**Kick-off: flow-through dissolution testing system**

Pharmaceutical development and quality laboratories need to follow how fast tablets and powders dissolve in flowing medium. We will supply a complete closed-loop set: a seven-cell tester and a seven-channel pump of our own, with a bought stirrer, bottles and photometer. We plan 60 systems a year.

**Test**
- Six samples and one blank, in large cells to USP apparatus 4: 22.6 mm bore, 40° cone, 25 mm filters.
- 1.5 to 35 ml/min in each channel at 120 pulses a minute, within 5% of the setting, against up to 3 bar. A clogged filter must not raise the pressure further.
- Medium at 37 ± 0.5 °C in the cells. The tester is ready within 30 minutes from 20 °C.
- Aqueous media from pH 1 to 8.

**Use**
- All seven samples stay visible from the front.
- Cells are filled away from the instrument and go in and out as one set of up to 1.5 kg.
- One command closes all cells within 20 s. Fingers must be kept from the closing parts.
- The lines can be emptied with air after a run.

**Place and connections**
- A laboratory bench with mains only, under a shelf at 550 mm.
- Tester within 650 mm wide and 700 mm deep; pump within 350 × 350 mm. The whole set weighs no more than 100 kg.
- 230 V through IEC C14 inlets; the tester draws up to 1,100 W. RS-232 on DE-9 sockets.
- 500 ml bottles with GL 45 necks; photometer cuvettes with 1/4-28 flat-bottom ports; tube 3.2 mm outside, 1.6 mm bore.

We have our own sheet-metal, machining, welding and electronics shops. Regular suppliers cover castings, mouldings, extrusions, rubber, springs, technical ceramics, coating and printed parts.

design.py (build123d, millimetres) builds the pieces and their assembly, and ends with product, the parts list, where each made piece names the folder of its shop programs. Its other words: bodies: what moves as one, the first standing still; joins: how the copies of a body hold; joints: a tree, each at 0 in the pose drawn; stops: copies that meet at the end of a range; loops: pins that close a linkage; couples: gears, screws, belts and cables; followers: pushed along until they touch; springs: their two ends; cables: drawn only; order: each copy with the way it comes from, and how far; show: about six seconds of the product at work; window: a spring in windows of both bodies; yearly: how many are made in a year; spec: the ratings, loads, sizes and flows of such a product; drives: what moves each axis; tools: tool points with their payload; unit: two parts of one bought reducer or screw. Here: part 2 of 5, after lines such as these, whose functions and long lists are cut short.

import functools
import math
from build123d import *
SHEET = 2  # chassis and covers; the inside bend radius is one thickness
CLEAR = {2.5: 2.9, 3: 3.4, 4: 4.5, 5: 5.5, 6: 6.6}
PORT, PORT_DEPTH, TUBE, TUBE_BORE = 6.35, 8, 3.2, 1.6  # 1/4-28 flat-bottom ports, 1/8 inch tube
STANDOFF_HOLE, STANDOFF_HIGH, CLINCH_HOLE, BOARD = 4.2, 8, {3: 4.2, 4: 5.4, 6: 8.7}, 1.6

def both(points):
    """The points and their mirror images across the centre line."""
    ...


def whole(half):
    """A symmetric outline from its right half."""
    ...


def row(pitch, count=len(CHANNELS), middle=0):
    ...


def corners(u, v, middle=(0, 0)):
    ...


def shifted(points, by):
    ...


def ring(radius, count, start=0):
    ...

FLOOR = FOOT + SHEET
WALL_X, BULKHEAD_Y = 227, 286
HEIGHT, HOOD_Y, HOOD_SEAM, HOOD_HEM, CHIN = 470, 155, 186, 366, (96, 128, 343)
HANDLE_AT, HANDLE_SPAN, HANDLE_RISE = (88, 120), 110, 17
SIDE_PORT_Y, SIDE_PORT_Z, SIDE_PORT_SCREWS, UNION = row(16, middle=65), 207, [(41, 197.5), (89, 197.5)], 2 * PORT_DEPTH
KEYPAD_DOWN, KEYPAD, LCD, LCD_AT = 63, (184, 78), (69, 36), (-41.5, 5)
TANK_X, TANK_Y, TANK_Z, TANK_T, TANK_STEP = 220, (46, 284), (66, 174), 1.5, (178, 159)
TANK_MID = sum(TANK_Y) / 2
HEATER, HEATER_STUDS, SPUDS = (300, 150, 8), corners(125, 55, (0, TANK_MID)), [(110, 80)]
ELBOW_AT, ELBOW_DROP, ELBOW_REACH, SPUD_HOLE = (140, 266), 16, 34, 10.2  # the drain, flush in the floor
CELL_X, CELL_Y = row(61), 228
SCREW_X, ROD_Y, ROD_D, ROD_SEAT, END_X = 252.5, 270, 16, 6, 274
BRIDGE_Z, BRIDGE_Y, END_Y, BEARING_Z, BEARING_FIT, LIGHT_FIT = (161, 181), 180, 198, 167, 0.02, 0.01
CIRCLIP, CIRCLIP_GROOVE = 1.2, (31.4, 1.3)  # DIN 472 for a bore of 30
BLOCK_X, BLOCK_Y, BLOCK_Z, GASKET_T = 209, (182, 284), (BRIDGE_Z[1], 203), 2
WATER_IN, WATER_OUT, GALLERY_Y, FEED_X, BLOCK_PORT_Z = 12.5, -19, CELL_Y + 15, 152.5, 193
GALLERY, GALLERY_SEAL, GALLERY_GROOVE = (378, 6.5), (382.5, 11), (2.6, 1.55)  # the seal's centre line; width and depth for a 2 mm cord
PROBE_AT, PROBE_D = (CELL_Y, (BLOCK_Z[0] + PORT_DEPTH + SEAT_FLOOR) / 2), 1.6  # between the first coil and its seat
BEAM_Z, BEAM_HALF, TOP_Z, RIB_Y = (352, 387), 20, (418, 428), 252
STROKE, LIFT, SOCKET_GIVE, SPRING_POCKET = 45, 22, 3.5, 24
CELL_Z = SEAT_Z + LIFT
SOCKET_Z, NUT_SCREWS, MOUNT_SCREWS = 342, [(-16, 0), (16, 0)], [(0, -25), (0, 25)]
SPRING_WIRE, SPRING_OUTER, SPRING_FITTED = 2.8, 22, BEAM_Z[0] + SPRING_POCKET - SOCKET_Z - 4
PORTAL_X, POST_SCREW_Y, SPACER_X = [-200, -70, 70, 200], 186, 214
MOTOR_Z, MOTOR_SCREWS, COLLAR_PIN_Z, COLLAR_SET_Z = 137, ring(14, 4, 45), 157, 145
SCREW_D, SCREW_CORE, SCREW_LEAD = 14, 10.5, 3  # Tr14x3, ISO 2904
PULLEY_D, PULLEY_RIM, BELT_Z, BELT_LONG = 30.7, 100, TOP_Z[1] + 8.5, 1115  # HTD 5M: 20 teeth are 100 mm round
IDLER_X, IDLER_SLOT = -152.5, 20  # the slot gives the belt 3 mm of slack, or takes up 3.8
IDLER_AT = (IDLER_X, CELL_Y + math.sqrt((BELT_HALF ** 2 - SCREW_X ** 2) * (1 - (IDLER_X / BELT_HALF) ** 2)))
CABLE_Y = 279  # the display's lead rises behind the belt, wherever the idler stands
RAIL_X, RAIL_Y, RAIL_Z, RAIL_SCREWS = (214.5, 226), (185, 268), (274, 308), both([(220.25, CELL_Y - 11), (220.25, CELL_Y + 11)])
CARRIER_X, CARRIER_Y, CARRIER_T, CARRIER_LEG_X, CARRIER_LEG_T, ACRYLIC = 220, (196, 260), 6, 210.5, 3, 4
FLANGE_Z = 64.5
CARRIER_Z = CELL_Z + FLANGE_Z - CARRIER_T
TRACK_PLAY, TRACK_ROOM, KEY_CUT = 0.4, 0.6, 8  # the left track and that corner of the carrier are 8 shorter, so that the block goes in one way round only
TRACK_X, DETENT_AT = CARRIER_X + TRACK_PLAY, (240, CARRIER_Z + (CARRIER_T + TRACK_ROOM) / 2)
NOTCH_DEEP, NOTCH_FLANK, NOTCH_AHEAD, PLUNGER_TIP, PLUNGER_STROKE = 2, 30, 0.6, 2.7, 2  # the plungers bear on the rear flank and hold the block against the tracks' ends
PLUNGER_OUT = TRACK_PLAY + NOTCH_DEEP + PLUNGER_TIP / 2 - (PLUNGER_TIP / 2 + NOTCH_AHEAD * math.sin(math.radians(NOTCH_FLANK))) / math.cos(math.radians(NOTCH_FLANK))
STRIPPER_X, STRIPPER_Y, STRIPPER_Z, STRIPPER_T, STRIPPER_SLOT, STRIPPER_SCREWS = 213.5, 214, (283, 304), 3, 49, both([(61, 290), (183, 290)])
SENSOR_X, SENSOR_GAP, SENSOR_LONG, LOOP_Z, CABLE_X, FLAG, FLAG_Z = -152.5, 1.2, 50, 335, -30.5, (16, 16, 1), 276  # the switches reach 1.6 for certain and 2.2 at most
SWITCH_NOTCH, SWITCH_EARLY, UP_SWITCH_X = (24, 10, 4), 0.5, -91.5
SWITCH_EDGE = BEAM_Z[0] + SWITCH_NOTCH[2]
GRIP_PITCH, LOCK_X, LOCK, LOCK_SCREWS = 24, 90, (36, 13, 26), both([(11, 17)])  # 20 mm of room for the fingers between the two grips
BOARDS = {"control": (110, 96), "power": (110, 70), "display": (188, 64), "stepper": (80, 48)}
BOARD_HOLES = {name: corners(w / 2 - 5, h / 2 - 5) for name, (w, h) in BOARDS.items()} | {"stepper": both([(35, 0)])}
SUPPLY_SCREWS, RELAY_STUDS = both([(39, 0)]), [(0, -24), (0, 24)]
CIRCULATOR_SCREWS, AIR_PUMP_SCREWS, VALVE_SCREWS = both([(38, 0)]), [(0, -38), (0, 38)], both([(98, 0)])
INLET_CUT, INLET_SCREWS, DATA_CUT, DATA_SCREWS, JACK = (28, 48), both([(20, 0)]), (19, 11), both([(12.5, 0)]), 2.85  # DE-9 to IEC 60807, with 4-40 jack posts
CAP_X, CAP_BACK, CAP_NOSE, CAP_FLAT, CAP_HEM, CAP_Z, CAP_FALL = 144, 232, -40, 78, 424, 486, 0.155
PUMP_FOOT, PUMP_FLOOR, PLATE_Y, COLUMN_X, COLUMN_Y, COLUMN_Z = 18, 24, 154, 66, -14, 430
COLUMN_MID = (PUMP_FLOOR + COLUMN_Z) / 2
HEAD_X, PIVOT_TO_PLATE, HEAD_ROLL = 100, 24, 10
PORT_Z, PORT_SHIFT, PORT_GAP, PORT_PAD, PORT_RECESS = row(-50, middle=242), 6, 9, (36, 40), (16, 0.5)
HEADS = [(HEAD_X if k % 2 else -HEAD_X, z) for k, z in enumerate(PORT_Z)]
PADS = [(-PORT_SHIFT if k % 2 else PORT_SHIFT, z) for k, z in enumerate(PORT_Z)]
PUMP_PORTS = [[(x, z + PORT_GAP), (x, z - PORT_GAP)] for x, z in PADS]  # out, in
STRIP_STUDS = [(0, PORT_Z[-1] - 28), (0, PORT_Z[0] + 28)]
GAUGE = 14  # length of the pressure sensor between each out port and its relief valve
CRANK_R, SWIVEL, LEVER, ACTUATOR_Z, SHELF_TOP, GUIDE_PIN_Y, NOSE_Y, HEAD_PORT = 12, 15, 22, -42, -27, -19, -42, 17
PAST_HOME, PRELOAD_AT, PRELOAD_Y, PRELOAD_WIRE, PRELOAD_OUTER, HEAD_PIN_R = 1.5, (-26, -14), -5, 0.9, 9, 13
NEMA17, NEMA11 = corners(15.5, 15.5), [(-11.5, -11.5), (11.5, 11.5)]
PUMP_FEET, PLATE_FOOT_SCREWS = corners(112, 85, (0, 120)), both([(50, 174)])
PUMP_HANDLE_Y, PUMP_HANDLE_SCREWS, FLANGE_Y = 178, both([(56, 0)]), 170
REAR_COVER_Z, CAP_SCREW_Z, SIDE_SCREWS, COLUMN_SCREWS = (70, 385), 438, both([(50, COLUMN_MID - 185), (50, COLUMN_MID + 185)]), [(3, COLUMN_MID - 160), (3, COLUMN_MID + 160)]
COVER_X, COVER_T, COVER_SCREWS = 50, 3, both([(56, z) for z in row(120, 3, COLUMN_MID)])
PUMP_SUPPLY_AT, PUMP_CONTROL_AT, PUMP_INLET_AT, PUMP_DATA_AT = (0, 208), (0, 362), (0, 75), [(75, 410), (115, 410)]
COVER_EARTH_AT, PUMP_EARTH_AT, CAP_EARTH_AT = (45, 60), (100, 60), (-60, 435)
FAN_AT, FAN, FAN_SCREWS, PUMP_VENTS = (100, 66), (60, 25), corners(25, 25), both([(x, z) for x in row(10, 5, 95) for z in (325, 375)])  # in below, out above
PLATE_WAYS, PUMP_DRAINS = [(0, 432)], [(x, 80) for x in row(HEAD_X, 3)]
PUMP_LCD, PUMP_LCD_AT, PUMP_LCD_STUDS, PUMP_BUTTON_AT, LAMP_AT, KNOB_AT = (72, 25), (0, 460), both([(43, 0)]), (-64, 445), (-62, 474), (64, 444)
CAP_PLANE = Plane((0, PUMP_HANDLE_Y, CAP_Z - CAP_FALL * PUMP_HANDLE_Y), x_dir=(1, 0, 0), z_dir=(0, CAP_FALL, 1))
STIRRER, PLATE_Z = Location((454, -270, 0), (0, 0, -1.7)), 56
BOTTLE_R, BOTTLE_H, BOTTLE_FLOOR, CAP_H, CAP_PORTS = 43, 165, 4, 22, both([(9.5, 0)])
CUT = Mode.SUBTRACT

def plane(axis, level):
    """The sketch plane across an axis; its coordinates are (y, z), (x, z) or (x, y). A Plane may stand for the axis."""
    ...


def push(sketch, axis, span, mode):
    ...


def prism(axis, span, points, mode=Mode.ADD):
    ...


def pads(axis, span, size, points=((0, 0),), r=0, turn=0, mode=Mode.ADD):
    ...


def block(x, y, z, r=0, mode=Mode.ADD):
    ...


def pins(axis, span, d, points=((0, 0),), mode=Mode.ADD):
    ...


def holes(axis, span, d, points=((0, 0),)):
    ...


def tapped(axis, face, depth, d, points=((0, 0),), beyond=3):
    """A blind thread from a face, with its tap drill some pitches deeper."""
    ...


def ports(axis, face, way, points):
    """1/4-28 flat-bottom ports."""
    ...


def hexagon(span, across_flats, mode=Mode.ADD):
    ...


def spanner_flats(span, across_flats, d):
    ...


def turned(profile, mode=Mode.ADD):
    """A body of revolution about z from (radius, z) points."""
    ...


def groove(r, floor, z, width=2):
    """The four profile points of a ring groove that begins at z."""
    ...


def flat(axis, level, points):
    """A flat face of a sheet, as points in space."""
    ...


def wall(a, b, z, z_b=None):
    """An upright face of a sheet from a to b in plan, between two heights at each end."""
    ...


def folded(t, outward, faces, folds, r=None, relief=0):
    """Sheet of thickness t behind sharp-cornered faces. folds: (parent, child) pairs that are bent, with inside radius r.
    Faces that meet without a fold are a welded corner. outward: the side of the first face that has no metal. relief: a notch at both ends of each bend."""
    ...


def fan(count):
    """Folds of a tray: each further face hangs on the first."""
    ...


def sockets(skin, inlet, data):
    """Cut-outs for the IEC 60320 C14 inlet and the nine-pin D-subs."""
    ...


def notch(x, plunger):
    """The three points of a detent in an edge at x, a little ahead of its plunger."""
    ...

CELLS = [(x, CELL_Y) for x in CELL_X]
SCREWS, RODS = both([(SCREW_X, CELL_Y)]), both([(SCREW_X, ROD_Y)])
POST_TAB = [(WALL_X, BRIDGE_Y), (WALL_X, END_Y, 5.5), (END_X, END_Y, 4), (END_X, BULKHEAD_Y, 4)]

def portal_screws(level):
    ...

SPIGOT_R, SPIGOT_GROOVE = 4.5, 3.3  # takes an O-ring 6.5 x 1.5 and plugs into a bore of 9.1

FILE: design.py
def make_beam():
    (low, high), front, back = BEAM_Z, CELL_Y - BEAM_HALF, CELL_Y + BEAM_HALF
    with BuildPart() as p:
        prism("z", BEAM_Z, whole([(END_X, front, 4), (END_X, BULKHEAD_Y - 2, 4), (234, BULKHEAD_Y - 2, 4), (234, back, 10)]))
        holes("z", BEAM_Z, 15, CELLS)
        holes("z", (low, low + SPRING_POCKET), 23.5, CELLS)
        holes("z", BEAM_Z, 22.25, SCREWS)
        holes("z", BEAM_Z, 18, RODS)
        holes("z", BEAM_Z, CLEAR[4], RAIL_SCREWS)
        pads("z", (low, SWITCH_EDGE), SWITCH_NOTCH[:2], [(SENSOR_X, back + 1)], SWITCH_NOTCH[1] / 2, mode=CUT)
        pads("z", (SWITCH_EDGE, high), SWITCH_NOTCH[:2], [(UP_SWITCH_X, back + 1)], SWITCH_NOTCH[1] / 2, mode=CUT)
        tapped("z", high, -11.5, 4, [q for s in SCREWS for q in shifted(NUT_SCREWS, s)])
    return p.part


def make_top_plate():
    low, high = TOP_Z
    with BuildPart() as p:
        lug = [(IDLER_X + side * 12, y, 6) for side, y in ((-1, RIB_Y), (-1, RIB_Y - 16), (1, RIB_Y - 16), (1, RIB_Y))]
        prism("z", TOP_Z, lug + whole([(200, RIB_Y, 10), (200, BRIDGE_Y, 4), *POST_TAB]))
        pads("z", TOP_Z, (6, IDLER_SLOT + 6), [IDLER_AT], 3, mode=CUT)
        holes("z", (high - 7, high), 22 - LIGHT_FIT, SCREWS)  # 608 bearings, between shoulder and pulley
        holes("z", TOP_Z, 16, SCREWS)
        holes("z", (low, low + ROD_SEAT), ROD_D, RODS)
        holes("z", TOP_Z, CLEAR[6], RODS)
        holes("z", TOP_Z, 4, both([(SPACER_X, CELL_Y)]))
        holes("z", TOP_Z, 11, [(CABLE_X, CABLE_Y)])
        portal_screws((low + high) / 2)
    return p.part


def make_socket():
    """Sprung outlet socket: its funnel finds the filter head's spigot 3.5 mm off centre, and its face presses on the cap ring."""
    clip, r = BEAM_Z[1] - SOCKET_Z, 7.45
    with BuildPart() as p:
        turned([(7.5, 0), (14.5, 0), (15, 0.5), (15, 4), (r, 4), *groove(r, 6, clip, 1.5), (r, clip + 6.5), (r - 0.5, clip + 7), (0, clip + 7), (0, 17.5), (4.55, 17.5), (4.55, 5)])
        ports("z", clip + 7, -1, [(0, 0)])
        holes("z", (0, clip), 3)
    return p.part


def make_socket_spring():
    with BuildPart() as p:
        pins("z", (0, SPRING_FITTED), SPRING_OUTER)
        holes("z", (0, SPRING_FITTED), SPRING_OUTER - 2 * SPRING_WIRE)
    return p.part


def rail(end):
    """The track lifts the block off the loading tray; its square end stops the cells under their sockets."""
    (front, back), (low, high), track = RAIL_Y, RAIL_Z, (RAIL_X[0], TRACK_X)
    with BuildPart() as p:
        prism("x", RAIL_X, [(front, low, 2), (back, low, 2), (back, high, 2), (CELL_Y + 18, high, 6), (CELL_Y + 18, BEAM_Z[0]), (CELL_Y - 18, BEAM_Z[0]), (CELL_Y - 18, high, 6), (front, high, 2)])
        ledge, roof = CARRIER_Z, CARRIER_Z + CARRIER_T + TRACK_ROOM
        prism("x", track, [(front - 1, ledge - 4), (front + 11, ledge), (end, ledge), (end, roof), (front + 5, roof), (front - 1, roof + 2)], CUT)
        holes("x", track, 3.2, [(end, ledge), (end, roof)])
        holes("x", (TRACK_X, RAIL_X[1]), 6, [DETENT_AT])
        tapped("z", BEAM_Z[0], -11.5, 4, RAIL_SCREWS[2:])
    return p.part


def make_right_rail():
    return rail(CARRIER_Y[1])


def make_left_rail():
    return mirror(rail(CARRIER_Y[1] - KEY_CUT), Plane.YZ)


def make_stripper():
    """A fixed comb 1.5 mm over the cap rings' flanges: it holds back a cell that rises with its socket, 18 mm before the head is up."""
    x, top = STRIPPER_X, STRIPPER_Z[1]
    skin, half = (top - STRIPPER_T, top), STRIPPER_SLOT / 2
    with BuildPart() as p:
        folded(STRIPPER_T, (0, 0, 1), [flat("z", top, whole([(x, STRIPPER_Y), (x, BULKHEAD_Y)])), wall((-x, BULKHEAD_Y), (x, BULKHEAD_Y), STRIPPER_Z)], fan(1))
        holes("z", skin, STRIPPER_SLOT, CELLS)
        for cell in CELL_X:
            prism("z", skin, shifted(whole([(half + 2.5, STRIPPER_Y), (half, STRIPPER_Y + 6), (half, CELL_Y)]), (cell, 0)), CUT)
        holes("y", (BULKHEAD_Y - STRIPPER_T, BULKHEAD_Y), 4, STRIPPER_SCREWS)
    return p.part


# ---------------------------------------------------------------- tester: cell block; heights from the jacket's foot
CELL_TOP, INSERT_TOP, FILTER_T, SCREEN_T, HEAD_TOP, CAP_TOP, JACKET_FLOOR, STANDPIPE_R, STANDPIPE_Z = 68.5, 82, 0.7, 0.4, 92, 95.5, 9, 18.4, (4, 60)
CELL_BORE, CONE, THROAT, CHAMBER, NECK, NECK_HIGH, BEAD = 22.6, 40, 0.8, 35.5, 20, 5, 5  # USP apparatus 4, large cell: 35.5 from the cone to the sieve, the last 5 in the neck
SIEVE_Z, SIEVE_D, SIEVE_GROOVE = CELL_TOP + NECK_HIGH, 21, (21.2, 0.5)  # the sieve is sprung into the insert, under the filter chamber
CONE_TOP = SIEVE_Z - CHAMBER
SCORE_D, SCORE_Z, SCORE_WIDE = 24, CONE_TOP + 15, 0.9  # takes that cell's wire tablet holder, for the methods that use one
CAP_GAP = 0.6  # the cap ring stands clear of the jacket's rim, so that the socket's 210 N clamp the filter's edge with 1.2 MPa
DRAIN_DEEP, DRAIN_WIDE, DRAIN_RINGS = 1.5, 2, (1, 5, 9)
TIP_D = 3  # the cone's tip is round under the bead
CONE_APEX = CONE_TOP - CELL_BORE / 2 / math.tan(math.radians(CONE / 2))
BEAD_Z = CONE_APEX + BEAD / 2 / math.sin(math.radians(CONE / 2))
CELL_RINGS = {"Foot ring": (12.5, 1.5, 4), "Rim ring": (25.5, 1.5, 65), "Insert ring seal": (23.5, 1.5, 78), "Head ring": (28.5, 2, 87.8), "Cap seal": (40.5, 1.5, 65.5), "Outlet ring": (6.5, 1.5, 108.5)}  # bore, cord, height


def ring_groove(name, r, floor, width=2):
    return groove(r, floor, CELL_RINGS[name][2] - width / 2, width)


def make_carrier_plate():
    x, (front, back) = CARRIER_X, CARRIER_Y
    edge = lambda end: [(x, front, 3), *notch(x, DETENT_AT[0]), (x, end - 6), (x - 3, end)]
    keyed = [*edge(back - KEY_CUT), (RAIL_X[0] - 0.7, back - KEY_CUT), (RAIL_X[0] - 0.7, back)]
    with BuildPart() as p:
        prism("z", (0, CARRIER_T), edge(back) + whole(keyed)[len(keyed):])
        holes("z", (0, CARRIER_T), 49, CELLS)
    return p.part


def make_switch_flag():
    with BuildPart() as p:
        pads("z", (0, FLAG[2]), FLAG[:2], r=2)
    return p.part


def make_carrier_leg():
    half, high = (CARRIER_Y[1] - CARRIER_Y[0]) / 2, CARRIER_Z - CELL_Z
    with BuildPart() as p:
        prism("x", (-CARRIER_LEG_T / 2, CARRIER_LEG_T / 2), whole([(half - 22, 17, 4), (half - 20, 0), (half, 0, 2), (half, high)]))  # the arch clears the medium probe
    return p.part


def make_carrier_rib():
    with BuildPart() as p:
        block((-CARRIER_LEG_X, CARRIER_LEG_X), (-ACRYLIC, 0), (-34, 0))
    return p.part


def make_jacket():
    with BuildPart() as p:
        turned([(7.55, 0), (23.25, 0), (24.25, 2), (24.25, FLANGE_Z), (27.25, FLANGE_Z), (27.25, CELL_TOP), (22.05, CELL_TOP), (21.55, CELL_TOP - 1), (21.55, JACKET_FLOOR), (8.05, JACKET_FLOOR), (7.55, JACKET_FLOOR - 1)])
        for inner, outer in ((10.5, 14.5), (17, 21)):  # water in and water out, whichever way the jacket is turned
            turned([(inner, 0), (outer, 0), (outer, 2), (inner, 2)], CUT)
        holes("z", (0, JACKET_FLOOR), 3, ring(WATER_IN, 3))
        holes("z", (0, JACKET_FLOOR), 4, [(-STANDPIPE_R, 0)])
        holes("z", (STANDPIPE_Z[0], JACKET_FLOOR), 6.05, [(-STANDPIPE_R, 0)])
    return p.part


def make_standpipe():
    with BuildPart() as p:
        pins("z", STANDPIPE_Z, 6)
        holes("z", STANDPIPE_Z, 4)
    return p.part


def make_cell():
    half = math.radians(CONE / 2)
    tip = CONE_APEX + TIP_D / 2 / math.sin(half)
    touch = tip - TIP_D / 2 * math.sin(half)
    with BuildPart() as p:
        turned([(5.6, 1), (7, 1), (7.5, 2), *ring_groove("Foot ring", 7.5, 6.3), (7.5, JACKET_FLOOR), (10.25, JACKET_FLOOR), (10.25, 30), (13, 38), (13, CELL_TOP - 0.8), (12.6, CELL_TOP),
                (CELL_BORE / 2, CELL_TOP), (CELL_BORE / 2, CONE_TOP), (TIP_D / 2 * math.cos(half), touch), (0, touch), (0, 7), (4.55, 7), (4.55, 2.4)])
        with Locations((0, 0, tip)):
            Sphere(TIP_D / 2, mode=CUT)
        holes("z", (0, tip), THROAT)
        holes("z", (SCORE_Z, SCORE_Z + SCORE_WIDE), SCORE_D)
    return p.part


def make_insert():
    with BuildPart() as p:
        turned([(13.45, 62), (15.5, 62), (15.5, 74), (13, 74), *ring_groove("Insert ring seal", 13, 11.8), (13, INSERT_TOP - 0.8), (12.6, INSERT_TOP), (NECK / 2, INSERT_TOP), (NECK / 2, CELL_TOP), (13.05, CELL_TOP),
                *reversed(ring_groove("Rim ring", 13.05, 14.25)), (13.05, 62.8)])
        holes("z", (SIEVE_Z, SIEVE_Z + SIEVE_GROOVE[1]), SIEVE_GROOVE[0])
    return p.part


FILTER_SEAT = INSERT_TOP + FILTER_T + SCREEN_T  # for 25 mm discs, 20 open


def make_filter_head():
    """The ribs between its drain grooves back the screen, which spans 4 mm at most and so bears 9 bar."""
    seat, floor, half = FILTER_SEAT, FILTER_SEAT + DRAIN_DEEP, DRAIN_WIDE / 2
    with BuildPart() as p:
        turned([(13.55, 75), (16, 75), *ring_groove("Head ring", 16, 14.3, 2.65), (16, HEAD_TOP - 1), (15.5, HEAD_TOP), (SPIGOT_R, HEAD_TOP), *ring_groove("Outlet ring", SPIGOT_R, SPIGOT_GROOVE),
                (SPIGOT_R, 111.2), (SPIGOT_R - 0.5, 112), (1.25, 112), (1.25, seat), (13.05, seat), (13.05, 76)])
        for r in DRAIN_RINGS:
            turned([(r - half, seat), (r + half, seat), (r + half, floor), (r - half, floor)], CUT)
        for turn in (0, 90):
            pads("z", (seat, floor), (2 * DRAIN_RINGS[-1], DRAIN_WIDE), turn=turn, mode=CUT)
    return p.part


def make_cap_ring():
    with BuildPart() as p:
        turned([(17.75, 62.5), (21, 62.5), (21.5, 63.5), *ring_groove("Cap seal", 21.5, 20.3), (21.5, CELL_TOP + CAP_GAP), (27.25, CELL_TOP + CAP_GAP), (27.25, CELL_TOP + 4), (23.25, CELL_TOP + 4), (23.25, CAP_TOP, 2.5),
                (12.5, CAP_TOP), (12.5, HEAD_TOP), (16.1, HEAD_TOP), (16.1, 83), (17.75, 80)])
    return p.part


# ---------------------------------------------------------------- pump tower: housing
CAP_PLAN = whole([(CAP_FLAT, CAP_NOSE), (CAP_X, 0), (CAP_X, CAP_BACK)])
COVER_PATH = [(COVER_X, COLUMN_Y - COVER_T), (COLUMN_X + 6, COLUMN_Y - COVER_T), (CAP_X - 3, 4), (CAP_X - 3, PLATE_Y - 1)]


def cap_top(y, under=0):
    return CAP_Z - CAP_FALL * y - under * math.hypot(1, CAP_FALL)


def make_pump_base():
    with BuildPart() as p:
        prism("z", (PUMP_FOOT, PUMP_FLOOR), whole([(*COVER_PATH[1], 5), (*COVER_PATH[2], 5), (CAP_X - 3, PLATE_Y), (CAP_X, PLATE_Y), (CAP_X, CAP_BACK, 4)]))
        holes("z", (PUMP_FOOT, PUMP_FLOOR), 4, PLATE_FOOT_SCREWS)
        holes("z", (PUMP_FOOT, PUMP_FLOOR), 10, PUMP_DRAINS)
    return p.part


def make_motor_plate():
    x, y, top, skin = CAP_X - SHEET, PLATE_Y, cap_top(PLATE_Y, SHEET), (PLATE_Y, PLATE_Y + SHEET)
    actuators = shifted(HEADS, (LEVER, ACTUATOR_Z))
    with BuildPart() as p:
        folded(SHEET, (0, -1, 0), [wall((-x, y), (x, y), (PUMP_FLOOR, top)), *(wall((s * x, y), (s * x, y + 26), (PUMP_FLOOR + 4, top - 10)) for s in (-1, 1)),
                                   flat("z", PUMP_FLOOR, whole([(x - 6, y), (x - 6, y + 30)])), [Vector(u, v, cap_top(v, SHEET)) for u, v in whole([(x - 6, y), (x - 6, y + 38)])]], fan(4))
        holes("y", skin, 22.3, HEADS + actuators)  # pilots of the NEMA 17 and NEMA 11 faces
        holes("y", skin, CLEAR[3], [q for h in HEADS for q in shifted(NEMA17, h)] + shifted(HEADS, PRELOAD_AT))
        holes("y", skin, CLEAR[2.5], [q for a in actuators for q in shifted(NEMA11, a)])
        holes("y", skin, STANDOFF_HOLE, STEPPER_HOLES)
        holes("y", skin, 4, [PUMP_EARTH_AT])
        holes("y", skin, 20, PLATE_WAYS)
        holes("y", skin, CLINCH_HOLE[4], SIDE_SCREWS)
        holes("x", (-x, x), CLINCH_HOLE[4], FLANGE_SCREWS)
        holes("z", (PUMP_FLOOR, PUMP_FLOOR + SHEET), CLEAR[4], PLATE_FOOT_SCREWS)
        holes(CAP_PLANE, (0, -5), CLEAR[6], PUMP_HANDLE_SCREWS)
    return p.part


FLANGE_SCREWS = [(FLANGE_Y, z) for z in (*REAR_COVER_Z, CAP_SCREW_Z)]
STEPPER_HOLES = [q for z in PORT_Z for q in shifted(BOARD_HOLES["stepper"], (0, z))]
PUMP_CONTROL_HOLES, PUMP_SUPPLY_SCREWS = shifted([(v, u) for u, v in BOARD_HOLES["control"]], PUMP_CONTROL_AT), shifted([(v, u) for u, v in SUPPLY_SCREWS], PUMP_SUPPLY_AT)


def make_column():
    z, skin = (PUMP_FLOOR, COLUMN_Z), (COLUMN_Y, COLUMN_Y + SHEET)
    with BuildPart() as p:
        folded(SHEET, (0, -1, 0), [wall((-COLUMN_X, COLUMN_Y), (COLUMN_X, COLUMN_Y), z), *(wall((s * COLUMN_X, COLUMN_Y), (s * COLUMN_X, 10), z) for s in (-1, 1))], fan(2))
        pads("y", skin, (PORT_PAD[0] + 1, PORT_PAD[1] + 1), PADS, 1.5, mode=CUT)
        holes("y", skin, 3, STRIP_STUDS)
        holes("y", skin, CLINCH_HOLE[3], COVER_SCREWS)
        holes("x", (-COLUMN_X, COLUMN_X), CLEAR[3], COLUMN_SCREWS)
    return p.part


def make_column_side():
    x, z = COLUMN_X - SHEET, (PUMP_FLOOR, COLUMN_Z)
    with BuildPart() as p:
        folded(SHEET, (1, 0, 0), [wall((x, COLUMN_Y + 6), (x, PLATE_Y), z), wall((x, PLATE_Y), (x - 22, PLATE_Y), z)], fan(1))
        holes("y", (PLATE_Y - SHEET, PLATE_Y), CLEAR[4], SIDE_SCREWS[2:])
        holes("x", (x - SHEET, x), CLINCH_HOLE[3], COLUMN_SCREWS)
        pads("x", (x - SHEET, x), (36, 384), [(66, COLUMN_MID)], 8, mode=CUT)  # passes the heads' tubes
    return p.part


def make_port_strip():
    back = COLUMN_Y + UNION
    with BuildPart() as p:
        pads("y", (COLUMN_Y + SHEET, back), (54, 370), [(0, PORT_Z[3])], 3)
        pads("y", (COLUMN_Y, COLUMN_Y + SHEET), PORT_PAD, PADS, 1.5)
        pads("y", (COLUMN_Y, COLUMN_Y + PORT_RECESS[1]), (PORT_RECESS[0], PORT_RECESS[0] + 2 * PORT_GAP), PADS, PORT_RECESS[0] / 2, mode=CUT)
        holes("y", (COLUMN_Y, back), PORT, [q for pair in PUMP_PORTS for q in pair])
        holes("y", (COLUMN_Y, back), CLEAR[3], STRIP_STUDS)
    return p.part


def make_tinted_cover():
    with BuildPart() as p:
        folded(COVER_T, (1, -1, 0), [wall(COVER_PATH[k], COVER_PATH[k + 1], (PUMP_FLOOR, COLUMN_Z)) for k in (1, 0, 2)], fan(2), 5)
        holes("y", (COLUMN_Y - COVER_T, COLUMN_Y), 3.6, COVER_SCREWS[3:])
    return p.part


def make_pump_rear_cover():
    z, skin = (PUMP_FLOOR, CAP_HEM - 0.3), (CAP_BACK - SHEET, CAP_BACK)
    with BuildPart() as p:
        folded(SHEET, (0, 1, 0), [wall((-CAP_X, CAP_BACK), (CAP_X, CAP_BACK), z), *(wall((s * CAP_X, CAP_BACK), (s * CAP_X, PLATE_Y), z) for s in (-1, 1))], fan(2))
        holes("x", (-CAP_X, CAP_X), CLEAR[4], [(FLANGE_Y, level) for level in REAR_COVER_Z])
        sockets(skin, PUMP_INLET_AT, PUMP_DATA_AT)
        holes("y", skin, 4, [COVER_EARTH_AT])
        holes("y", skin, CLEAR[3], PUMP_SUPPLY_SCREWS)
        holes("y", skin, STANDOFF_HOLE, PUMP_CONTROL_HOLES)
        pads("y", skin, (4, 40), PUMP_VENTS, 2, mode=CUT)
        holes("y", skin, CLEAR[3], shifted(FAN_SCREWS, FAN_AT))
        for x, long in zip(row(7), (32, 46, 54, 56, 54, 46, 32)):  # the fan's grille
            pads("y", skin, (4.5, long), shifted([(x, 0)], FAN_AT), 2.25, mode=CUT)
    return p.part


def make_pump_cap():
    skin = (CAP_NOSE, CAP_NOSE + SHEET)
    skirt = lambda a, b: wall(a, b, (CAP_HEM, cap_top(a[1])), (CAP_HEM, cap_top(b[1])))
    with BuildPart() as p:
        folded(SHEET, (0, 0, 1), [[Vector(x, y, cap_top(y)) for x, y in CAP_PLAN], *(skirt(CAP_PLAN[k - 1], CAP_PLAN[k]) for k in (0, 1, 5, 2, 4, 3))], fan(6), relief=1)
        holes("x", (-CAP_X, CAP_X), CLEAR[4], [(FLANGE_Y, CAP_SCREW_Z)])
        holes(CAP_PLANE, (0, -SHEET), CLEAR[6], PUMP_HANDLE_SCREWS)
        pads("y", skin, (PUMP_LCD[0] + 0.6, PUMP_LCD[1] + 0.6), [PUMP_LCD_AT], mode=CUT)
        holes("y", skin, 3, shifted(PUMP_LCD_STUDS, PUMP_LCD_AT))
        holes("y", skin, 16.3, [PUMP_BUTTON_AT])
        holes("y", skin, 8.3, [LAMP_AT, KNOB_AT])
        holes("y", (CAP_BACK - SHEET, CAP_BACK), 4, [CAP_EARTH_AT])
    return p.part


# ---------------------------------------------------------------- pump channel, about the swivel's pivot on the motor's axis, but for head and shelf
SWIVEL_T, SHELF_T, PIN_D = 4, 4, 5
PRELOAD_FITTED = PIVOT_TO_PLATE - SHELF_T - PRELOAD_Y
PIN_SLOT, PIN_SLOT_AT = (6, 13), (LEVER, -2.5)

ROD_GUIDE_X, ROD_GUIDE_Y, ROD_GUIDE_Z, ROD_GUIDE_SCREWS, STROKE_ROD_D = (6, 30), (-18, 14), (-48, SHELF_TOP - SHELF_T), [(11, -12), (11, 8)], 8
THRUST, CUP_SCREW_Y = (15, 28, 4), 12.3  # AXK 1528 between two washers: bore, outside, high
CUP_BACK = PIVOT_TO_PLATE - SHELF_T - THRUST[2]
PISTON_D, PISTON_FILM, LINER_PORT, LINER_FLAT, NUT_END, NUT_FLATS = 8, 0.002, 2, 7, -21.5, (27, 8)  # the set is lapped to a film of 2 microns
HEAD_PIN_HOLE, HEAD_PIN_DEEP, HEAD_PIN_LONG = 2.05, 6.3, 10  # the dowel slips in, and the gland nut shuts it in
LINER_D, LINER_Z, PACK_END, END_SEAL = 16, (-9, 29), -15, (9.5, 1.5, 1.15)  # O-ring: bore, cord, squeezed
# The gland nut seats on the swivel alone. Three disc springs in series, 3.15 high when free, press seal pack and liner home with 200 N, and with 180 to 225 N
# if the stack is 0.3 out or has crept; the end seal and 3 bar push back with 120 N.
DISC, DISC_STACK = (18, 9.2, 0.45), 2
NUT_FLOOR = PACK_END - DISC_STACK
PISTON_CLIP, PISTON_WIRE, PISTON_OUTER, SPRING_SEAT = (3, 3.75), 0.8, 10.4, (12.6, 1, 2.5)  # seat: across, floor, high
BALL_THRUST, BALL_THRUST_SEAT = (9, 17, 5), NUT_END + 2  # F9-17M: bore, outside, high
SPRING_FOOT_Y = NOSE_Y - BALL_THRUST_SEAT + BALL_THRUST[2]
PISTON_FITTED = -PISTON_CLIP[1] - SPRING_FOOT_Y - 2 * SPRING_SEAT[1]


def make_shelf():
    x, y, z = (-31, 30), PIVOT_TO_PLATE, (SHELF_TOP - SHELF_T, SHELF_TOP)
    with BuildPart() as p:
        folded(SHELF_T, (0, 0, -1), [flat("z", z[0], [(x[0], NOSE_Y - 4), (x[1], NOSE_Y - 4), (x[1], y), (x[0], y)]), wall((x[0], y), (x[1], y), (z[0], 21))], fan(1))
        holes("y", (y - SHELF_T, y), 12)
        holes("y", (y - SHELF_T, y), CLEAR[3], NEMA17)
        holes("y", (y - SHELF_T, y), 3, [PRELOAD_AT])
        holes("z", z, PIN_D)
        holes("z", z, 3, ROD_GUIDE_SCREWS)
        pads("z", z, PIN_SLOT, [PIN_SLOT_AT], PIN_SLOT[0] / 2, mode=CUT)
        with BuildSketch(Plane.XY.offset(z[0])):  # the slot's ends stop the swivel
            SlotArc(CenterArc((0, 0), -GUIDE_PIN_Y, -90 - SWIVEL, SWIVEL + PAST_HOME), PIN_D + 0.2)
        extrude(amount=SHELF_T, mode=CUT)
    return p.part


def make_swivel():
    """Its face on the shelf, its two pins and their clips, the stroke pin and the rod's guide run in water-resistant PTFE grease."""
    z, half, tab, nose = (SHELF_TOP, SHELF_TOP + SWIVEL_T), 18, PRELOAD_Y - SWIVEL_T, (NOSE_Y, NOSE_Y + SWIVEL_T)
    with BuildPart() as p:
        folded(SWIVEL_T, (0, 0, -1), [flat("z", z[0], [(-half, NOSE_Y), (half, NOSE_Y), (half, -10), (29, -6), (29, 6), (half, 10), (-10, 10), (-31, 8), (-31, tab), (-half, tab)]),
                                      wall((-half, NOSE_Y), (half, NOSE_Y), (z[0], 17)), wall((-31, tab), (-21, tab), (z[0], -8))], fan(2))
        holes("y", nose, 22.3)
        pads("y", nose, (5, 2.2), ring(HEAD_PIN_R - 1, 1, -HEAD_ROLL), turn=-HEAD_ROLL, mode=CUT)  # clocks the head's ports
        holes("y", (tab, PRELOAD_Y), 3, [PRELOAD_AT])
        holes("z", z, PIN_D, [(0, 0), (0, GUIDE_PIN_Y)])
        pads("z", z, (6, 4.2), [(LEVER + 0.4, 0)], 2.1, mode=CUT)
    return p.part


def make_swivel_spring():
    """Takes up the play between swivel and stroke rod."""
    with BuildPart() as p:
        pins("z", (0, PRELOAD_FITTED), PRELOAD_OUTER)
        holes("z", (0, PRELOAD_FITTED), PRELOAD_OUTER - 2 * PRELOAD_WIRE)
    return p.part


def make_rod_guide():
    """Bears the stroke rod on both sides of its pin, so that the actuator has only a thrust."""
    with BuildPart() as p:
        block(ROD_GUIDE_X, ROD_GUIDE_Y, ROD_GUIDE_Z)
        holes("y", ROD_GUIDE_Y, STROKE_ROD_D + 0.1, [(LEVER, ACTUATOR_Z)])
        pads("z", (ACTUATOR_Z, ROD_GUIDE_Z[1]), PIN_SLOT, [PIN_SLOT_AT], PIN_SLOT[0] / 2, mode=CUT)
        holes("z", ROD_GUIDE_Z, CLEAR[3], ROD_GUIDE_SCREWS)
    return p.part


def make_piston_spring():
    """Presses the piston toward the crank with 7 to 12 N, more than suction and seals pull: pin, ball, pivot and thrust bearing never change flank."""
    with BuildPart() as p:
        pins("z", (0, PISTON_FITTED), PISTON_OUTER)
        holes("z", (0, PISTON_FITTED), PISTON_OUTER - 2 * PISTON_WIRE)
    return p.part


def make_spring_seat():
    """Holds one end of the piston's spring. Both seats and the spring turn with the piston, on the ball thrust bearing in the gland nut."""
    (across, floor, high), bore, cup = SPRING_SEAT, PISTON_D / 2 + 0.05, PISTON_OUTER / 2 + 0.1
    with BuildPart() as p:
        turned([(bore, 0), (across / 2, 0), (across / 2, high), (cup + 0.3, high), (cup, high - 0.3), (cup, floor), (bore, floor)])
    return p.part


def make_swivel_pin():
    r, grip = PIN_D / 2 - 0.025, SWIVEL_T + SHELF_T + 0.05
    with BuildPart() as p:
        turned([(0, -grip - 2.4), (r - 0.4, -grip - 2.4), (r, -grip - 2), *groove(r, 2, -grip - 0.9, 0.9), (r, 0), (4.5, 0), (4.5, 1.2), (4.2, 1.5), (0, 1.5)])
    return p.part


def make_crank_cup():
    """Its back runs on the thrust bearing, which its hub centres."""
    hub, end = THRUST[0] / 2 - 0.05, CUP_BACK + THRUST[2] - 0.3
    with BuildPart() as p:
        turned([(9.5, -8), (15.5, -8), (16, -7.5), (16, CUP_BACK - 0.5), (15.5, CUP_BACK), (hub, CUP_BACK), (hub, end - 0.3), (hub - 0.3, end), (2.9, end), (2.5, end - 0.4), (2.5, 8.5), (9, 8.5), (9, -7.5)])
        holes("y", (0, -16), 10 - BEARING_FIT)  # spherical bearing
        holes("y", (0, -16), 4, [(0, CUP_SCREW_Y)])
    return p.part


def make_pump_head():
    """From the shoulder that bears on the swivel; the nose is M22 x 1.5. The fittings pass through it and seal on the liner's ground seats, and an O-ring seals the liner's end."""
    (bore, cord, squeezed), floor = END_SEAL, LINER_Z[1]
    with BuildPart() as p:
        turned([(8.5, -14), (10, -14), (11, -13), (11, 0), (15, 0), (15, 33, 3), (0, 33), (0, floor), (LINER_D / 2, floor), (LINER_D / 2, -13.5)])
        holes("z", (floor, floor + squeezed), bore + 2 * cord)
        holes("y", (-15, 15), PORT, [(0, HEAD_PORT)])
        holes("z", (0, HEAD_PIN_DEEP), HEAD_PIN_HOLE, [(HEAD_PIN_R, 0)])
    return p.part


def make_gland_nut():
    face, discs, race = -SWIVEL_T, DISC[0] / 2 + 0.1, BALL_THRUST[1] / 2 + 0.025
    with BuildPart() as p:
        turned([(race, NUT_END), (14, NUT_END), (15, NUT_END + 1), (15, face - 0.5), (14.5, face), (11, face), (11, -12), (11.25, -12), (11.25, PACK_END), (discs, PACK_END), (discs, NUT_FLOOR),
                (4.5, NUT_FLOOR), (4.5, BALL_THRUST_SEAT), (race, BALL_THRUST_SEAT)])
        spanner_flats((NUT_END, NUT_END + NUT_FLATS[1]), NUT_FLATS[0], 30)
    return p.part


# ---------------------------------------------------------------- boards
def board(name):
    with BuildPart() as p:
        pads("z", (0, BOARD), BOARDS[name])
        holes("z", (0, BOARD), 3.2, BOARD_HOLES[name])
    return p.part


def make_control_board():
    return board("control")


def make_power_board():
    return board("power")


def make_display_board():
    return board("display")


def make_stepper_board():
    return board("stepper")


# ---------------------------------------------------------------- standard parts
def cap_screw(d, long):
    head, key = {2.5: (4.5, 2), 3: (5.5, 2.5), 4: (7, 3), 5: (8.5, 4), 6: (10, 5)}[d]
    with BuildPart() as p:
        pins("z", (-long, 0), d)
        pins("z", (0, d), head)
        hexagon((0.45 * d, d), key, CUT)
    return p.part


def button_screw(d, long):
    head, high, key = {3: (5.7, 1.65, 2), 4: (7.6, 2.2, 2.5), 6: (10.5, 3.3, 4)}[d]
    with BuildPart() as p:
        turned([(0, -long), (d / 2, -long), (d / 2, 0), (head / 2, 0), (head / 2, 0.15 * high), (0.42 * head, 0.55 * high), (0.27 * head, high), (0, high)])
        hexagon((0.4 * high, high), key, CUT)
    return p.part


def hexagon_bolt(d, long, across_flats, high):
    with BuildPart() as p:
        pins("z", (-long, 0), d)
        hexagon((0, high), across_flats)
    return p.part


def set_screw(d, long):
    with BuildPart() as p:
        pins("z", (-long, 0), d)
        hexagon((-0.4 * d, 0), d / 2, CUT)
    return p.part


def nut(d, across_flats, high):
    with BuildPart() as p:
        hexagon((0, high), across_flats)
        holes("z", (0, high), d)
    return p.part


def bush(*steps, bore=0):
    """Round steps of (diameter, from, to) along z."""
    with BuildPart() as p:
        for d, *span in steps:
            pins("z", span, d)
        if bore:
            holes("z", (min(s[1] for s in steps), max(s[2] for s in steps)), bore)
    return p.part


def e_clip(d, outside, t):
    with BuildPart() as p:
        pins("z", (0, t), outside)
        holes("z", (0, t), d)
        prism("z", (0, t), [(0, -0.42 * d), (outside, -0.55 * d), (outside, 0.55 * d), (0, 0.42 * d)], CUT)
    return p.part


def circlip():
    """As it sits in its groove; the gap and the lugs lie toward +x."""
    with BuildPart() as p:
        pins("z", (0, CIRCLIP), CIRCLIP_GROOVE[0])
        holes("z", (0, CIRCLIP), 26.6, [(0.6, 0)])
        pins("z", (0, CIRCLIP), 4.6, ring(13.3, 1, 22) + ring(13.3, 1, -22))
        holes("z", (0, CIRCLIP), 2, ring(13, 1, 22) + ring(13, 1, -22))
        pads("z", (0, CIRCLIP), (8, 6), [(14, 0)], mode=CUT)
    return p.part


def v_ring():
    """Stretched on the lead screw's plain end; its lip runs on the bridge."""
    r = SCREW_D / 2 - 0.3
    with BuildPart() as p:
        turned([(r, 1.4), (10, 0), (10.4, 0.6), (8.4, 1.8), (10, 2), (8.8, 4.5), (r, 4.5)])
    return p.part


def o_ring(bore, cord, _=0):
    with BuildPart() as p:
        Torus((bore + cord) / 2, cord / 2)
    return p.part


def gallery_seal():
    cord, r, half = 2, GALLERY_SEAL[1] / 2, (GALLERY_SEAL[0] - GALLERY_SEAL[1]) / 2
    with BuildPart() as p:
        pins("x", (-half, half), cord, both([(r, 0)]))
        for side in (-1, 1):
            with BuildSketch(plane("x", side * half)):
                with Locations((-side * r, 0)):
                    Circle(cord / 2)
            revolve(axis=Axis((side * half, 0, 0), (0, 0, 1)), revolution_arc=180)
    return p.part


def rubber_foot(high):
    with BuildPart() as p:
        turned([(0, -high), (12.6, -high), (15, 0), (0, 0)])
    return p.part


# ---------------------------------------------------------------- bought units
def fitting(d=8, high=10):
    """1/4-28 nut with ferrule; the origin is the port's mouth. The head stands clear, so that the ferrule takes all the force."""
    with BuildPart() as p:
        pins("z", (-PORT_DEPTH, 0), 5.2)
        pins("z", (-5, 1), PORT)
        if d > 8:
            turned([(0, 1), (d / 2, 1), *groove(d / 2, d / 2 - 1.5, high / 2, 1.5), (d / 2, high - 1), (d / 2 - 1, high), (0, high)])
        else:
            hexagon((1, high), 7)
        holes("z", (-PORT_DEPTH, high), TUBE)
    return p.part


def drain_elbow():
    """Its mouth is flush with the tank's floor; the barb points to the back."""
    with BuildPart() as p:
        for d, mode in ((10, Mode.ADD), (7, CUT)):
            pins("z", (-ELBOW_DROP - d / 2, TANK_T), d, mode=mode)
            pins("y", (0, ELBOW_REACH), d - 0.5, [(0, -ELBOW_DROP)], mode)
        add(bush((15, -1.5, 0), bore=10))
    return p.part


def lock_half(tapped_holes):
    """Switch or actuator of the coded pair; it senses through its underside."""
    with BuildPart() as p:
        pads("z", (0, LOCK[2]), LOCK[:2], r=1)
        if tapped_holes:
            holes("y", (LOCK[1] / 2, -2), 4, LOCK_SCREWS)
    return p.part


def plunger_body():
    with BuildPart() as p:
        pins("z", (0, 20), 6)
        holes("z", (0, 5 + PLUNGER_OUT), PLUNGER_TIP + 0.05)
        hexagon((17, 20), 3, CUT)
    return p.part


def plunger_pin():
    r = PLUNGER_TIP / 2
    with BuildPart() as p:
        pins("z", (r - PLUNGER_OUT, 5), PLUNGER_TIP)
        with Locations((0, 0, r - PLUNGER_OUT)):
            Sphere(r)
    return p.part


def side_handle():
    half = HANDLE_SPAN / 2
    with BuildPart() as p:
        with BuildSketch(Plane.XZ):
            with BuildLine():
                ThreePointArc((-half - 12, 36), (0, 47), (half + 12, 36))
                Polyline((half + 12, 36), (half + 12, 27), (half - 10, 32))
                ThreePointArc((half - 10, 32), (0, 38), (-half + 10, 32))
                Polyline((-half + 10, 32), (-half - 12, 27), (-half - 12, 36))
            make_face()
        extrude(amount=11.5, both=True)
        pads("z", (0, 50), (HANDLE_SPAN + 22, 22), r=11, mode=Mode.INTERSECT)
        pins("z", (0, 34), 22, both([(half, 0)]))
        holes("z", (0, 12), 6, both([(half, 0)]))
    return p.part


def top_handle():
    with BuildPart() as p:
        with BuildSketch(Plane.XZ):
            with BuildLine():
                ThreePointArc((-74, 4), (0, 19), (74, 4))
                Polyline((74, 4), (74, 0), (49, 0), (48, 5))
                ThreePointArc((48, 5), (0, 11.5), (-48, 5))
                Polyline((-48, 5), (-49, 0), (-74, 0), (-74, 4))
            make_face()
        extrude(amount=11, both=True)
        fillet(p.edges().filter_by(GeomType.CIRCLE), 2.5)
        holes("z", (0, 7), 6, PUMP_HANDLE_SCREWS)
    return p.part


def keypad():
    numbers = [(u, v) for u in row(12.5, 3, 60.5) for v in row(12.4, 4, 6)]
    with BuildPart() as p:
        pads("z", (0, 1), KEYPAD, r=2)
        pads("z", (0, 1), LCD, [LCD_AT], 1, mode=CUT)
        pads("z", (1, 2.8), (10.5, 10.5), numbers + [(u, -25.5) for u in (*row(16.5, 4, -41), *row(12.5, 3, 18.5), 48, 60.5)], 1)
        pads("z", (1, 2.8), (16, 11), [(76, -25.5)], 1)
        pads("z", (1, 2.8), (10, 10), shifted(ring(9, 4), (17.5, 6)), 1, 45)
    return p.part


def graphic_display():
    with BuildPart() as p:
        pads("z", (-STANDOFF_HIGH, -6), (18, 2.5), [(0, -21)])  # pin header
        pads("z", (-6, -SHEET - 0.5), (78, 48))
        pads("z", (-SHEET - 0.5, 0), LCD)
    return p.part


def pump_display():
    with BuildPart() as p:
        pads("z", (-SHEET, 0), PUMP_LCD)
        pads("z", (-SHEET - 2, -SHEET), (94, 34))
        pads("z", (-12, -SHEET - 2), (76, 30))
        holes("z", (-5, 0), CLEAR[3], PUMP_LCD_STUDS)
    return p.part


def push_button():
    with BuildPart() as p:
        turned([(0, -22), (6, -22), (6, -14), (8, -14), (8, 0), (10, 0), (10, 0.8), (8.5, 2), (7, 2), (7, 1), (6.5, 1), (6.5, 2.5), (0, 2.5)])
    return p.part


def test_tube():
    with BuildPart() as p:
        turned([(0, 0), (8, 0, 7.99), (8, 100), (7, 100), (7, 1, 6.99), (0, 1)])
    return p.part


def relief_valve():
    with BuildPart() as p:
        add(bush((5.2, -PORT_DEPTH, 0), (PORT, -5, 0), (12, 0, 26)))
        pins("y", (-10, 10), 8, [(0, 19)])
        holes("y", (-10, 10), TUBE, [(0, 19)])
        holes("z", (-PORT_DEPTH, 19), TUBE_BORE)
    return p.part


def run_tee(long):
    """Screws into a 1/4-28 port; one tube goes on along its axis, and one leaves toward +x."""
    with BuildPart() as p:
        add(bush((5.2, -PORT_DEPTH, 0), (PORT, -5, 1), (14, 1, long), bore=TUBE_BORE))
        holes("z", (long - 4, long), TUBE)
        holes("x", (0, 7), TUBE, [(0, long - 8)])
    return p.part


def pressure_sensor():
    """Screws into a 1/4-28 port and has another at its back; the medium runs past its diaphragm."""
    with BuildPart() as p:
        add(bush((5.2, -PORT_DEPTH, 0), (PORT, -5, 1), (16, 1, GAUGE), bore=TUBE_BORE))
        ports("z", GAUGE, -1, [(0, 0)])
    return p.part


def hose_barb():
    with BuildPart() as p:
        turned([(0, -8), (5, -8), (5, 20), (5.75, 20), (4.5, 27), (0, 27)])
        hexagon((0, 6), 14)
        holes("z", (-8, 27), 7)
    return p.part


def sump_barb():
    with BuildPart() as p:
        turned([(0, -8), (3, -8), (3, 4), (2.5, 4), (2.5, 11), (3, 11), (2.3, 15), (0, 15)])
        hexagon((0, 4), 8)
        holes("z", (-8, 15), 3.5)
    return p.part


def panel_part(d, *steps):
    """A hexagon that bears on a panel at z = 0, and round steps."""
    with BuildPart() as p:
        hexagon((0, 4), d + 5)
        add(bush(*steps))
    return p.part


def medium_probe():
    """Its tip stands in the medium at the first cell's inlet; its stem lies in the warm plastic block, and a ferrule seals it."""
    with BuildPart() as p:
        add(bush((PROBE_D, -BLOCK_X - CELL_X[0], 0), (4.8, -10, 0), (6, -6.5, 1), (5, 5, 8)))
        hexagon((1, 5), 8)
    return p.part


def boxed(size, screws, d, depth=None):
    """A unit in a plain case that stands on z = 0, with its fixing holes."""
    with BuildPart() as p:
        pads("z", (0, size[2]), size[:2], r=2)
        holes("z", (0, depth or size[2]), d, screws)
    return p.part


def heating_plate():
    studs = shifted(HEATER_STUDS, (0, -TANK_MID))
    with BuildPart() as p:
        add(boxed(HEATER, studs, CLEAR[4]))
        holes("z", (HEATER[2] - 1.5, HEATER[2]), 7, studs)
    return p.part


def power_supply():
    with BuildPart() as p:
        add(boxed((190, 55, 26), SUPPLY_SCREWS, 3, 6))
        block((80, 95), (-24, 24), (14, 26), mode=CUT)  # terminals
        pads("z", (25, 26), (3, 36), [(x, 0) for x in row(10, 12, -10)], mode=CUT)
    return p.part


def solid_state_relay():
    with BuildPart() as p:
        add(boxed((44, 58, 3), RELAY_STUDS, CLEAR[4]))
        pads("z", (3, 23), (44, 32), r=2)
    return p.part


def mains_inlet():
    with BuildPart() as p:
        add(boxed((48, 56, 5), INLET_SCREWS, 3))
        pads("z", (-36, 0), (INLET_CUT[0] - 1, INLET_CUT[1] - 1), r=1)
        prism("z", (5, -11), whole([(12, -22), (12, -11), (7, -6)]), CUT)
        pads("z", (-11, 1), (2, 4), [(-7, -16), (7, -16), (0, -12)])
        pads("z", (5, 8), (18, 12), [(0, 15)], 1)  # rocker
    return p.part


def data_socket():
    with BuildPart() as p:
        add(boxed((30.8, 12.5, 4), DATA_SCREWS, JACK))
        prism("z", (-6, 0), whole([(7.3, -4, 1.5), (8.7, 4, 1.5)]))
        pads("z", (4, 10), (18, 9))
    return p.part


def jack_post():
    with BuildPart() as p:
        hexagon((0, 4), 4.75)
        pins("z", (-6, 0), JACK)
        holes("z", (0.5, 4), JACK)
    return p.part


def circulator():
    with BuildPart() as p:
        add(boxed((90, 40, 4), CIRCULATOR_SCREWS, CLEAR[4]))
        block((-15, 15), (-20, 20), (4, 45))
        pins("y", (-45, 45), 56, [(0, SPUDS[0][1] - FLOOR)])
        pins("y", (-62, -45), 11, [(0, SPUDS[0][1] - FLOOR)])
        pins("z", (70, 112), 11, [(16, -34)])
    return p.part


def cooling_fan():
    """Frame, hub and struts; the blades are left out."""
    side, high = FAN
    with BuildPart() as p:
        add(boxed((side, side, high), FAN_SCREWS, CLEAR[3]))
        holes("z", (0, high), side - 3)
        pins("z", (2, high), 28)
        for turn in (0, 90):
            pads("z", (high - 3, high), (side - 1, 3), turn=turn)
    return p.part


def air_pump():
    with BuildPart() as p:
        add(boxed((30, 88, 3), AIR_PUMP_SCREWS, CLEAR[4]))
        block((-15, 15), (-30, -2), (3, 42), 3)
        pins("y", (-2, 30), 26, [(0, 17)])
        pins("z", (42, 50), 4, [(0, -16)])
    return p.part


VALVE_X, VALVE_PORTS, VALVE_AIR, VALVE_TOP = row(26), row(8, 4, -14), (-96, -24), 20


def valve_block():
    with BuildPart() as p:
        add(boxed((210, 66, VALVE_TOP), VALVE_SCREWS, CLEAR[4]))
        pins("z", (VALVE_TOP, 62), 22, [(x, 18) for x in VALVE_X])
        holes("z", (VALVE_TOP - 8, VALVE_TOP), TUBE, [(x, y) for x in VALVE_X for y in VALVE_PORTS] + [VALVE_AIR])
    return p.part


def gearmotor():
    with BuildPart() as p:
        add(bush((36, -32, 0), (35.8, -82, -32), (22, 0, 2)))
        holes("z", (-10, 2), 8.1)
        holes("z", (-6, 0), 3, MOTOR_SCREWS)
    return p.part


def d_shaft(d, span, flat_at):
    """A motor's shaft; its flat faces +x."""
    with BuildPart() as p:
        pins("z", span, d - 0.02)
        block((flat_at, d), (-d, d), (2.5, span[1]), mode=CUT)
    return p.part


def lead_screw():
    shoulder, top = BEARING_Z + 9, TOP_Z[1] - 7
    with BuildPart() as p:
        add(bush((9.99, MOTOR_Z + 14.5, shoulder), (SCREW_D, shoulder, top - 2), (SCREW_CORE, top - 2, top), (7.99, top, TOP_Z[1] + 19)))
        holes("x", (-5, 5), 4, [(0, COLLAR_PIN_Z)])
        block((3.5, 5), (-4, 4), (TOP_Z[1] + 1, TOP_Z[1] + 19), mode=CUT)
    return p.part


def lead_nut():
    with BuildPart() as p:
        add(bush((22, -30, 0), (42, 0, 6), bore=SCREW_D + 0.1))
        holes("z", (0, 6), CLEAR[4], NUT_SCREWS)
    return p.part


def pulley():
    """With its lower flange only, so that the belt drops on; the idler's two flanges keep it there."""
    belt = BELT_Z - TOP_Z[1]
    with BuildPart() as p:
        add(bush((12, 0, 0.5), (22, 0.5, belt - 1.5), (36, belt - 1.5, belt - 0.5), (PULLEY_D, belt - 0.5, belt + 10.5), bore=8))
        holes("x", (0, 11), 4, [(0, 4)])
    return p.part


def idler():
    return bush((36, -1.5, -0.5), (PULLEY_D, -0.5, 9.5), (36, 9.5, 10.5), bore=9.05)


def idler_hub():
    return bush((16, TOP_Z[1] - BELT_Z, -1.6), (9, -1.6, 10.6), (12, 10.6, 11.5), bore=5.2)


def belt():
    wheels = [*both([(SCREW_X, 0)]), (IDLER_AT[0], IDLER_AT[1] - CELL_Y)]
    with BuildPart() as p:
        for d, mode in ((PULLEY_D + 3.6, Mode.ADD), (PULLEY_D, CUT)):
            with BuildSketch() as s:
                Polygon(*wheels, align=None)
                offset(amount=d / 2)
            push(s.sketch, "z", (0, 9), mode)
    return p.part


def stop_collar():
    with BuildPart() as p:
        add(bush((28, 0, 12), bore=ROD_D))
        holes("x", (0, 14), 6, [(0, 6)])
    return p.part


def cover_spacer():
    high = HEIGHT - SHEET - TOP_Z[1]
    with BuildPart() as p:
        hexagon((0, high), 7)
        pins("z", (-8, 0), 4)
        holes("z", (high - 10, high), 4)
    return p.part


def bead_bed():  # the loose beads are drawn as one solid
    low, slope = BEAD_Z + BEAD / 2, math.tan(math.radians(CONE / 2))
    with BuildPart() as p:
        turned([(0, low), ((low - CONE_APEX) * slope, low), (CELL_BORE / 2, CONE_TOP), (0, CONE_TOP)])
    return p.part


def ball(d):
    with BuildPart() as p:
        Sphere(d / 2)
    return p.part


def stepper(side, corner, long, screws, d, bore, tail):
    """The face is at z = 0, the case below it."""
    with BuildPart() as p:
        half, bevel = side / 2, side / 2 - corner
        prism("z", (-long, 0), whole([(bevel, -half), (half, -bevel), (half, bevel), (bevel, half)]))
        add(bush((22, 0, 2), (tail, -long - 14, -long)))
        holes("z", (-16, 2), bore)
        holes("z", (-5, 0), d, screws)
    return p.part


def actuator_rod():
    reach = PIVOT_TO_PLATE + SHEET
    with BuildPart() as p:
        pins("z", (-15, reach - ROD_GUIDE_Y[0] - 1), STROKE_ROD_D)
        holes("y", (-4, 4), 4, [(0, reach)])
    return p.part


def spherical_ring():
    with BuildPart() as p:
        pins("z", (-2.25, 2.25), 10)
        Sphere(4, mode=CUT)
    return p.part


def spherical_ball():
    with BuildPart() as p:
        Sphere(3.97)
        pins("z", (-3, 3), 10, mode=Mode.INTERSECT)
        holes("z", (-3, 3), 3.05)
    return p.part


def piston():
    """From the drive pin. The flat faces the outlet at mid stroke, and opens each port for 171 degrees."""
    tip, r = -NOSE_Y + HEAD_PORT + 6, PISTON_D / 2 - PISTON_FILM
    with BuildPart() as p:
        turned([(0, -4), (r - 0.3, -4), (r, -3.7), *groove(r, 3, PISTON_CLIP[0], PISTON_CLIP[1] - PISTON_CLIP[0]), (r, tip), (0, tip)])
        pads("z", (tip - 11, tip), (12, 6), ring(4.3, 1, 90 - HEAD_ROLL), turn=-HEAD_ROLL, mode=CUT)
        holes("y", (-5, 5), 3)
    return p.part


def drive_pin():
    """Screwed through the ball into the piston until its thread runs out."""
    with BuildPart() as p:
        pins("z", (0, 20), 3)
        pads("z", (19, 20), (4, 0.4), mode=CUT)
    return p.part


def disc_springs():
    """Three in series, as fitted: an outer edge bears on the nut, an inner edge on the seal pack. They are drawn as one."""
    outer, inner, t = DISC[0] / 2, DISC[1] / 2, DISC[2]
    one = DISC_STACK / 3
    with BuildPart() as p:
        for n in range(3):
            low, (a, b) = NUT_FLOOR + n * one, (inner, outer) if n % 2 else (outer, inner)
            turned([(a, low - 0.01 * (n > 0)), (b, low + one - t), (b, low + one), (a, low + t)])
    return p.part


def liner():
    """It slides in, so that the disc springs can press it home; the ferrules clock it."""
    with BuildPart() as p:
        add(bush((LINER_D - 0.04, *LINER_Z), bore=PISTON_D))
        holes("y", (-9, 9), LINER_PORT, [(0, HEAD_PORT)])
        for side in (-1, 1):  # flat seats for the ferrules
            holes("y", (side * LINER_FLAT, side * 9), 5.8, [(0, HEAD_PORT)])
    return p.part


# ---------------------------------------------------------------- stirrer and bottles, bought
def stirrer_body():
    with BuildPart() as p:
        prism("y", (8, 545), whole([(80, 8), (82, 30), (90, 32), (90, PLATE_Z - 4)]))
        pins("z", (0, 8), 22, corners(60, 235, (0, 275)))
        pins("x", (-91, 91), 5.5, [(y, 42) for y in row(255, 3, 275)])  # screw heads
    return p.part


def stirrer_plate():
    with BuildPart() as p:
        block((-89, 89), (1, 545), (PLATE_Z - 4, PLATE_Z), 9)
        chamfer(p.edges().group_by(Axis.Z)[-1], 1.5)
    return p.part


STIRRER_PANEL = Plane((38, -14, PLATE_Z + 2), x_dir=(1, 0, 0), z_dir=(0, -20, 58))


def stirrer_front():
    with BuildPart() as p:
        prism("y", (0, 8), whole([(80, 8, 3), (82, 30), (90, 32), (90, PLATE_Z - 4, 2)]))
        prism("x", (-21, 97), [(0, 10), (-45, 10), (-70, 18, 3), (-72, 38, 3), (-14, PLATE_Z + 2, 3), (0, PLATE_Z - 4)])
        pads("y", (-0.6, 0), (50, 23), [(-48, 29)], 1)  # type plate
        pads(STIRRER_PANEL, (0, -1), (92, 14), [(0, -17)], 1, mode=CUT)
        pins(STIRRER_PANEL, (-1, 0.6), 10, [(-30, -34), (10, -34), (26, -34), (42, -34), (-30, -48), (-14, -48), (10, -48), (26, -48)])
    return p.part


def stirrer_display():
    with BuildPart() as p:
        pads("z", (-1, 0), (92, 14), [(0, -17)], 1)
    return p.part


def bottle():
    """500 ml, GL 45 neck."""
    with BuildPart() as p:
        turned([(0, 0), (BOTTLE_R, 0, 9), (BOTTLE_R, 108, 30), (20, 139, 8), (20, BOTTLE_H - 16), (22.5, BOTTLE_H - 15), (22.5, BOTTLE_H), (16, BOTTLE_H),
                (16, 137, 11), (BOTTLE_R - 2.5, 107, 27), (BOTTLE_R - 2.5, BOTTLE_FLOOR, 7), (0, BOTTLE_FLOOR)])
    return p.part


def bottle_cap():
    top = 5
    with BuildPart() as p:
        turned([(22.5, top - CAP_H), (27.5, top - CAP_H), (27.5, top - CAP_H + 3), (27, top - CAP_H + 3), (26.5, top - 1.5), (25, top), (17.5, top), (17.5, 2), (22.5, 2)])
        holes("z", (top - CAP_H + 4, top), 2.2, ring(27, 30))
    return p.part
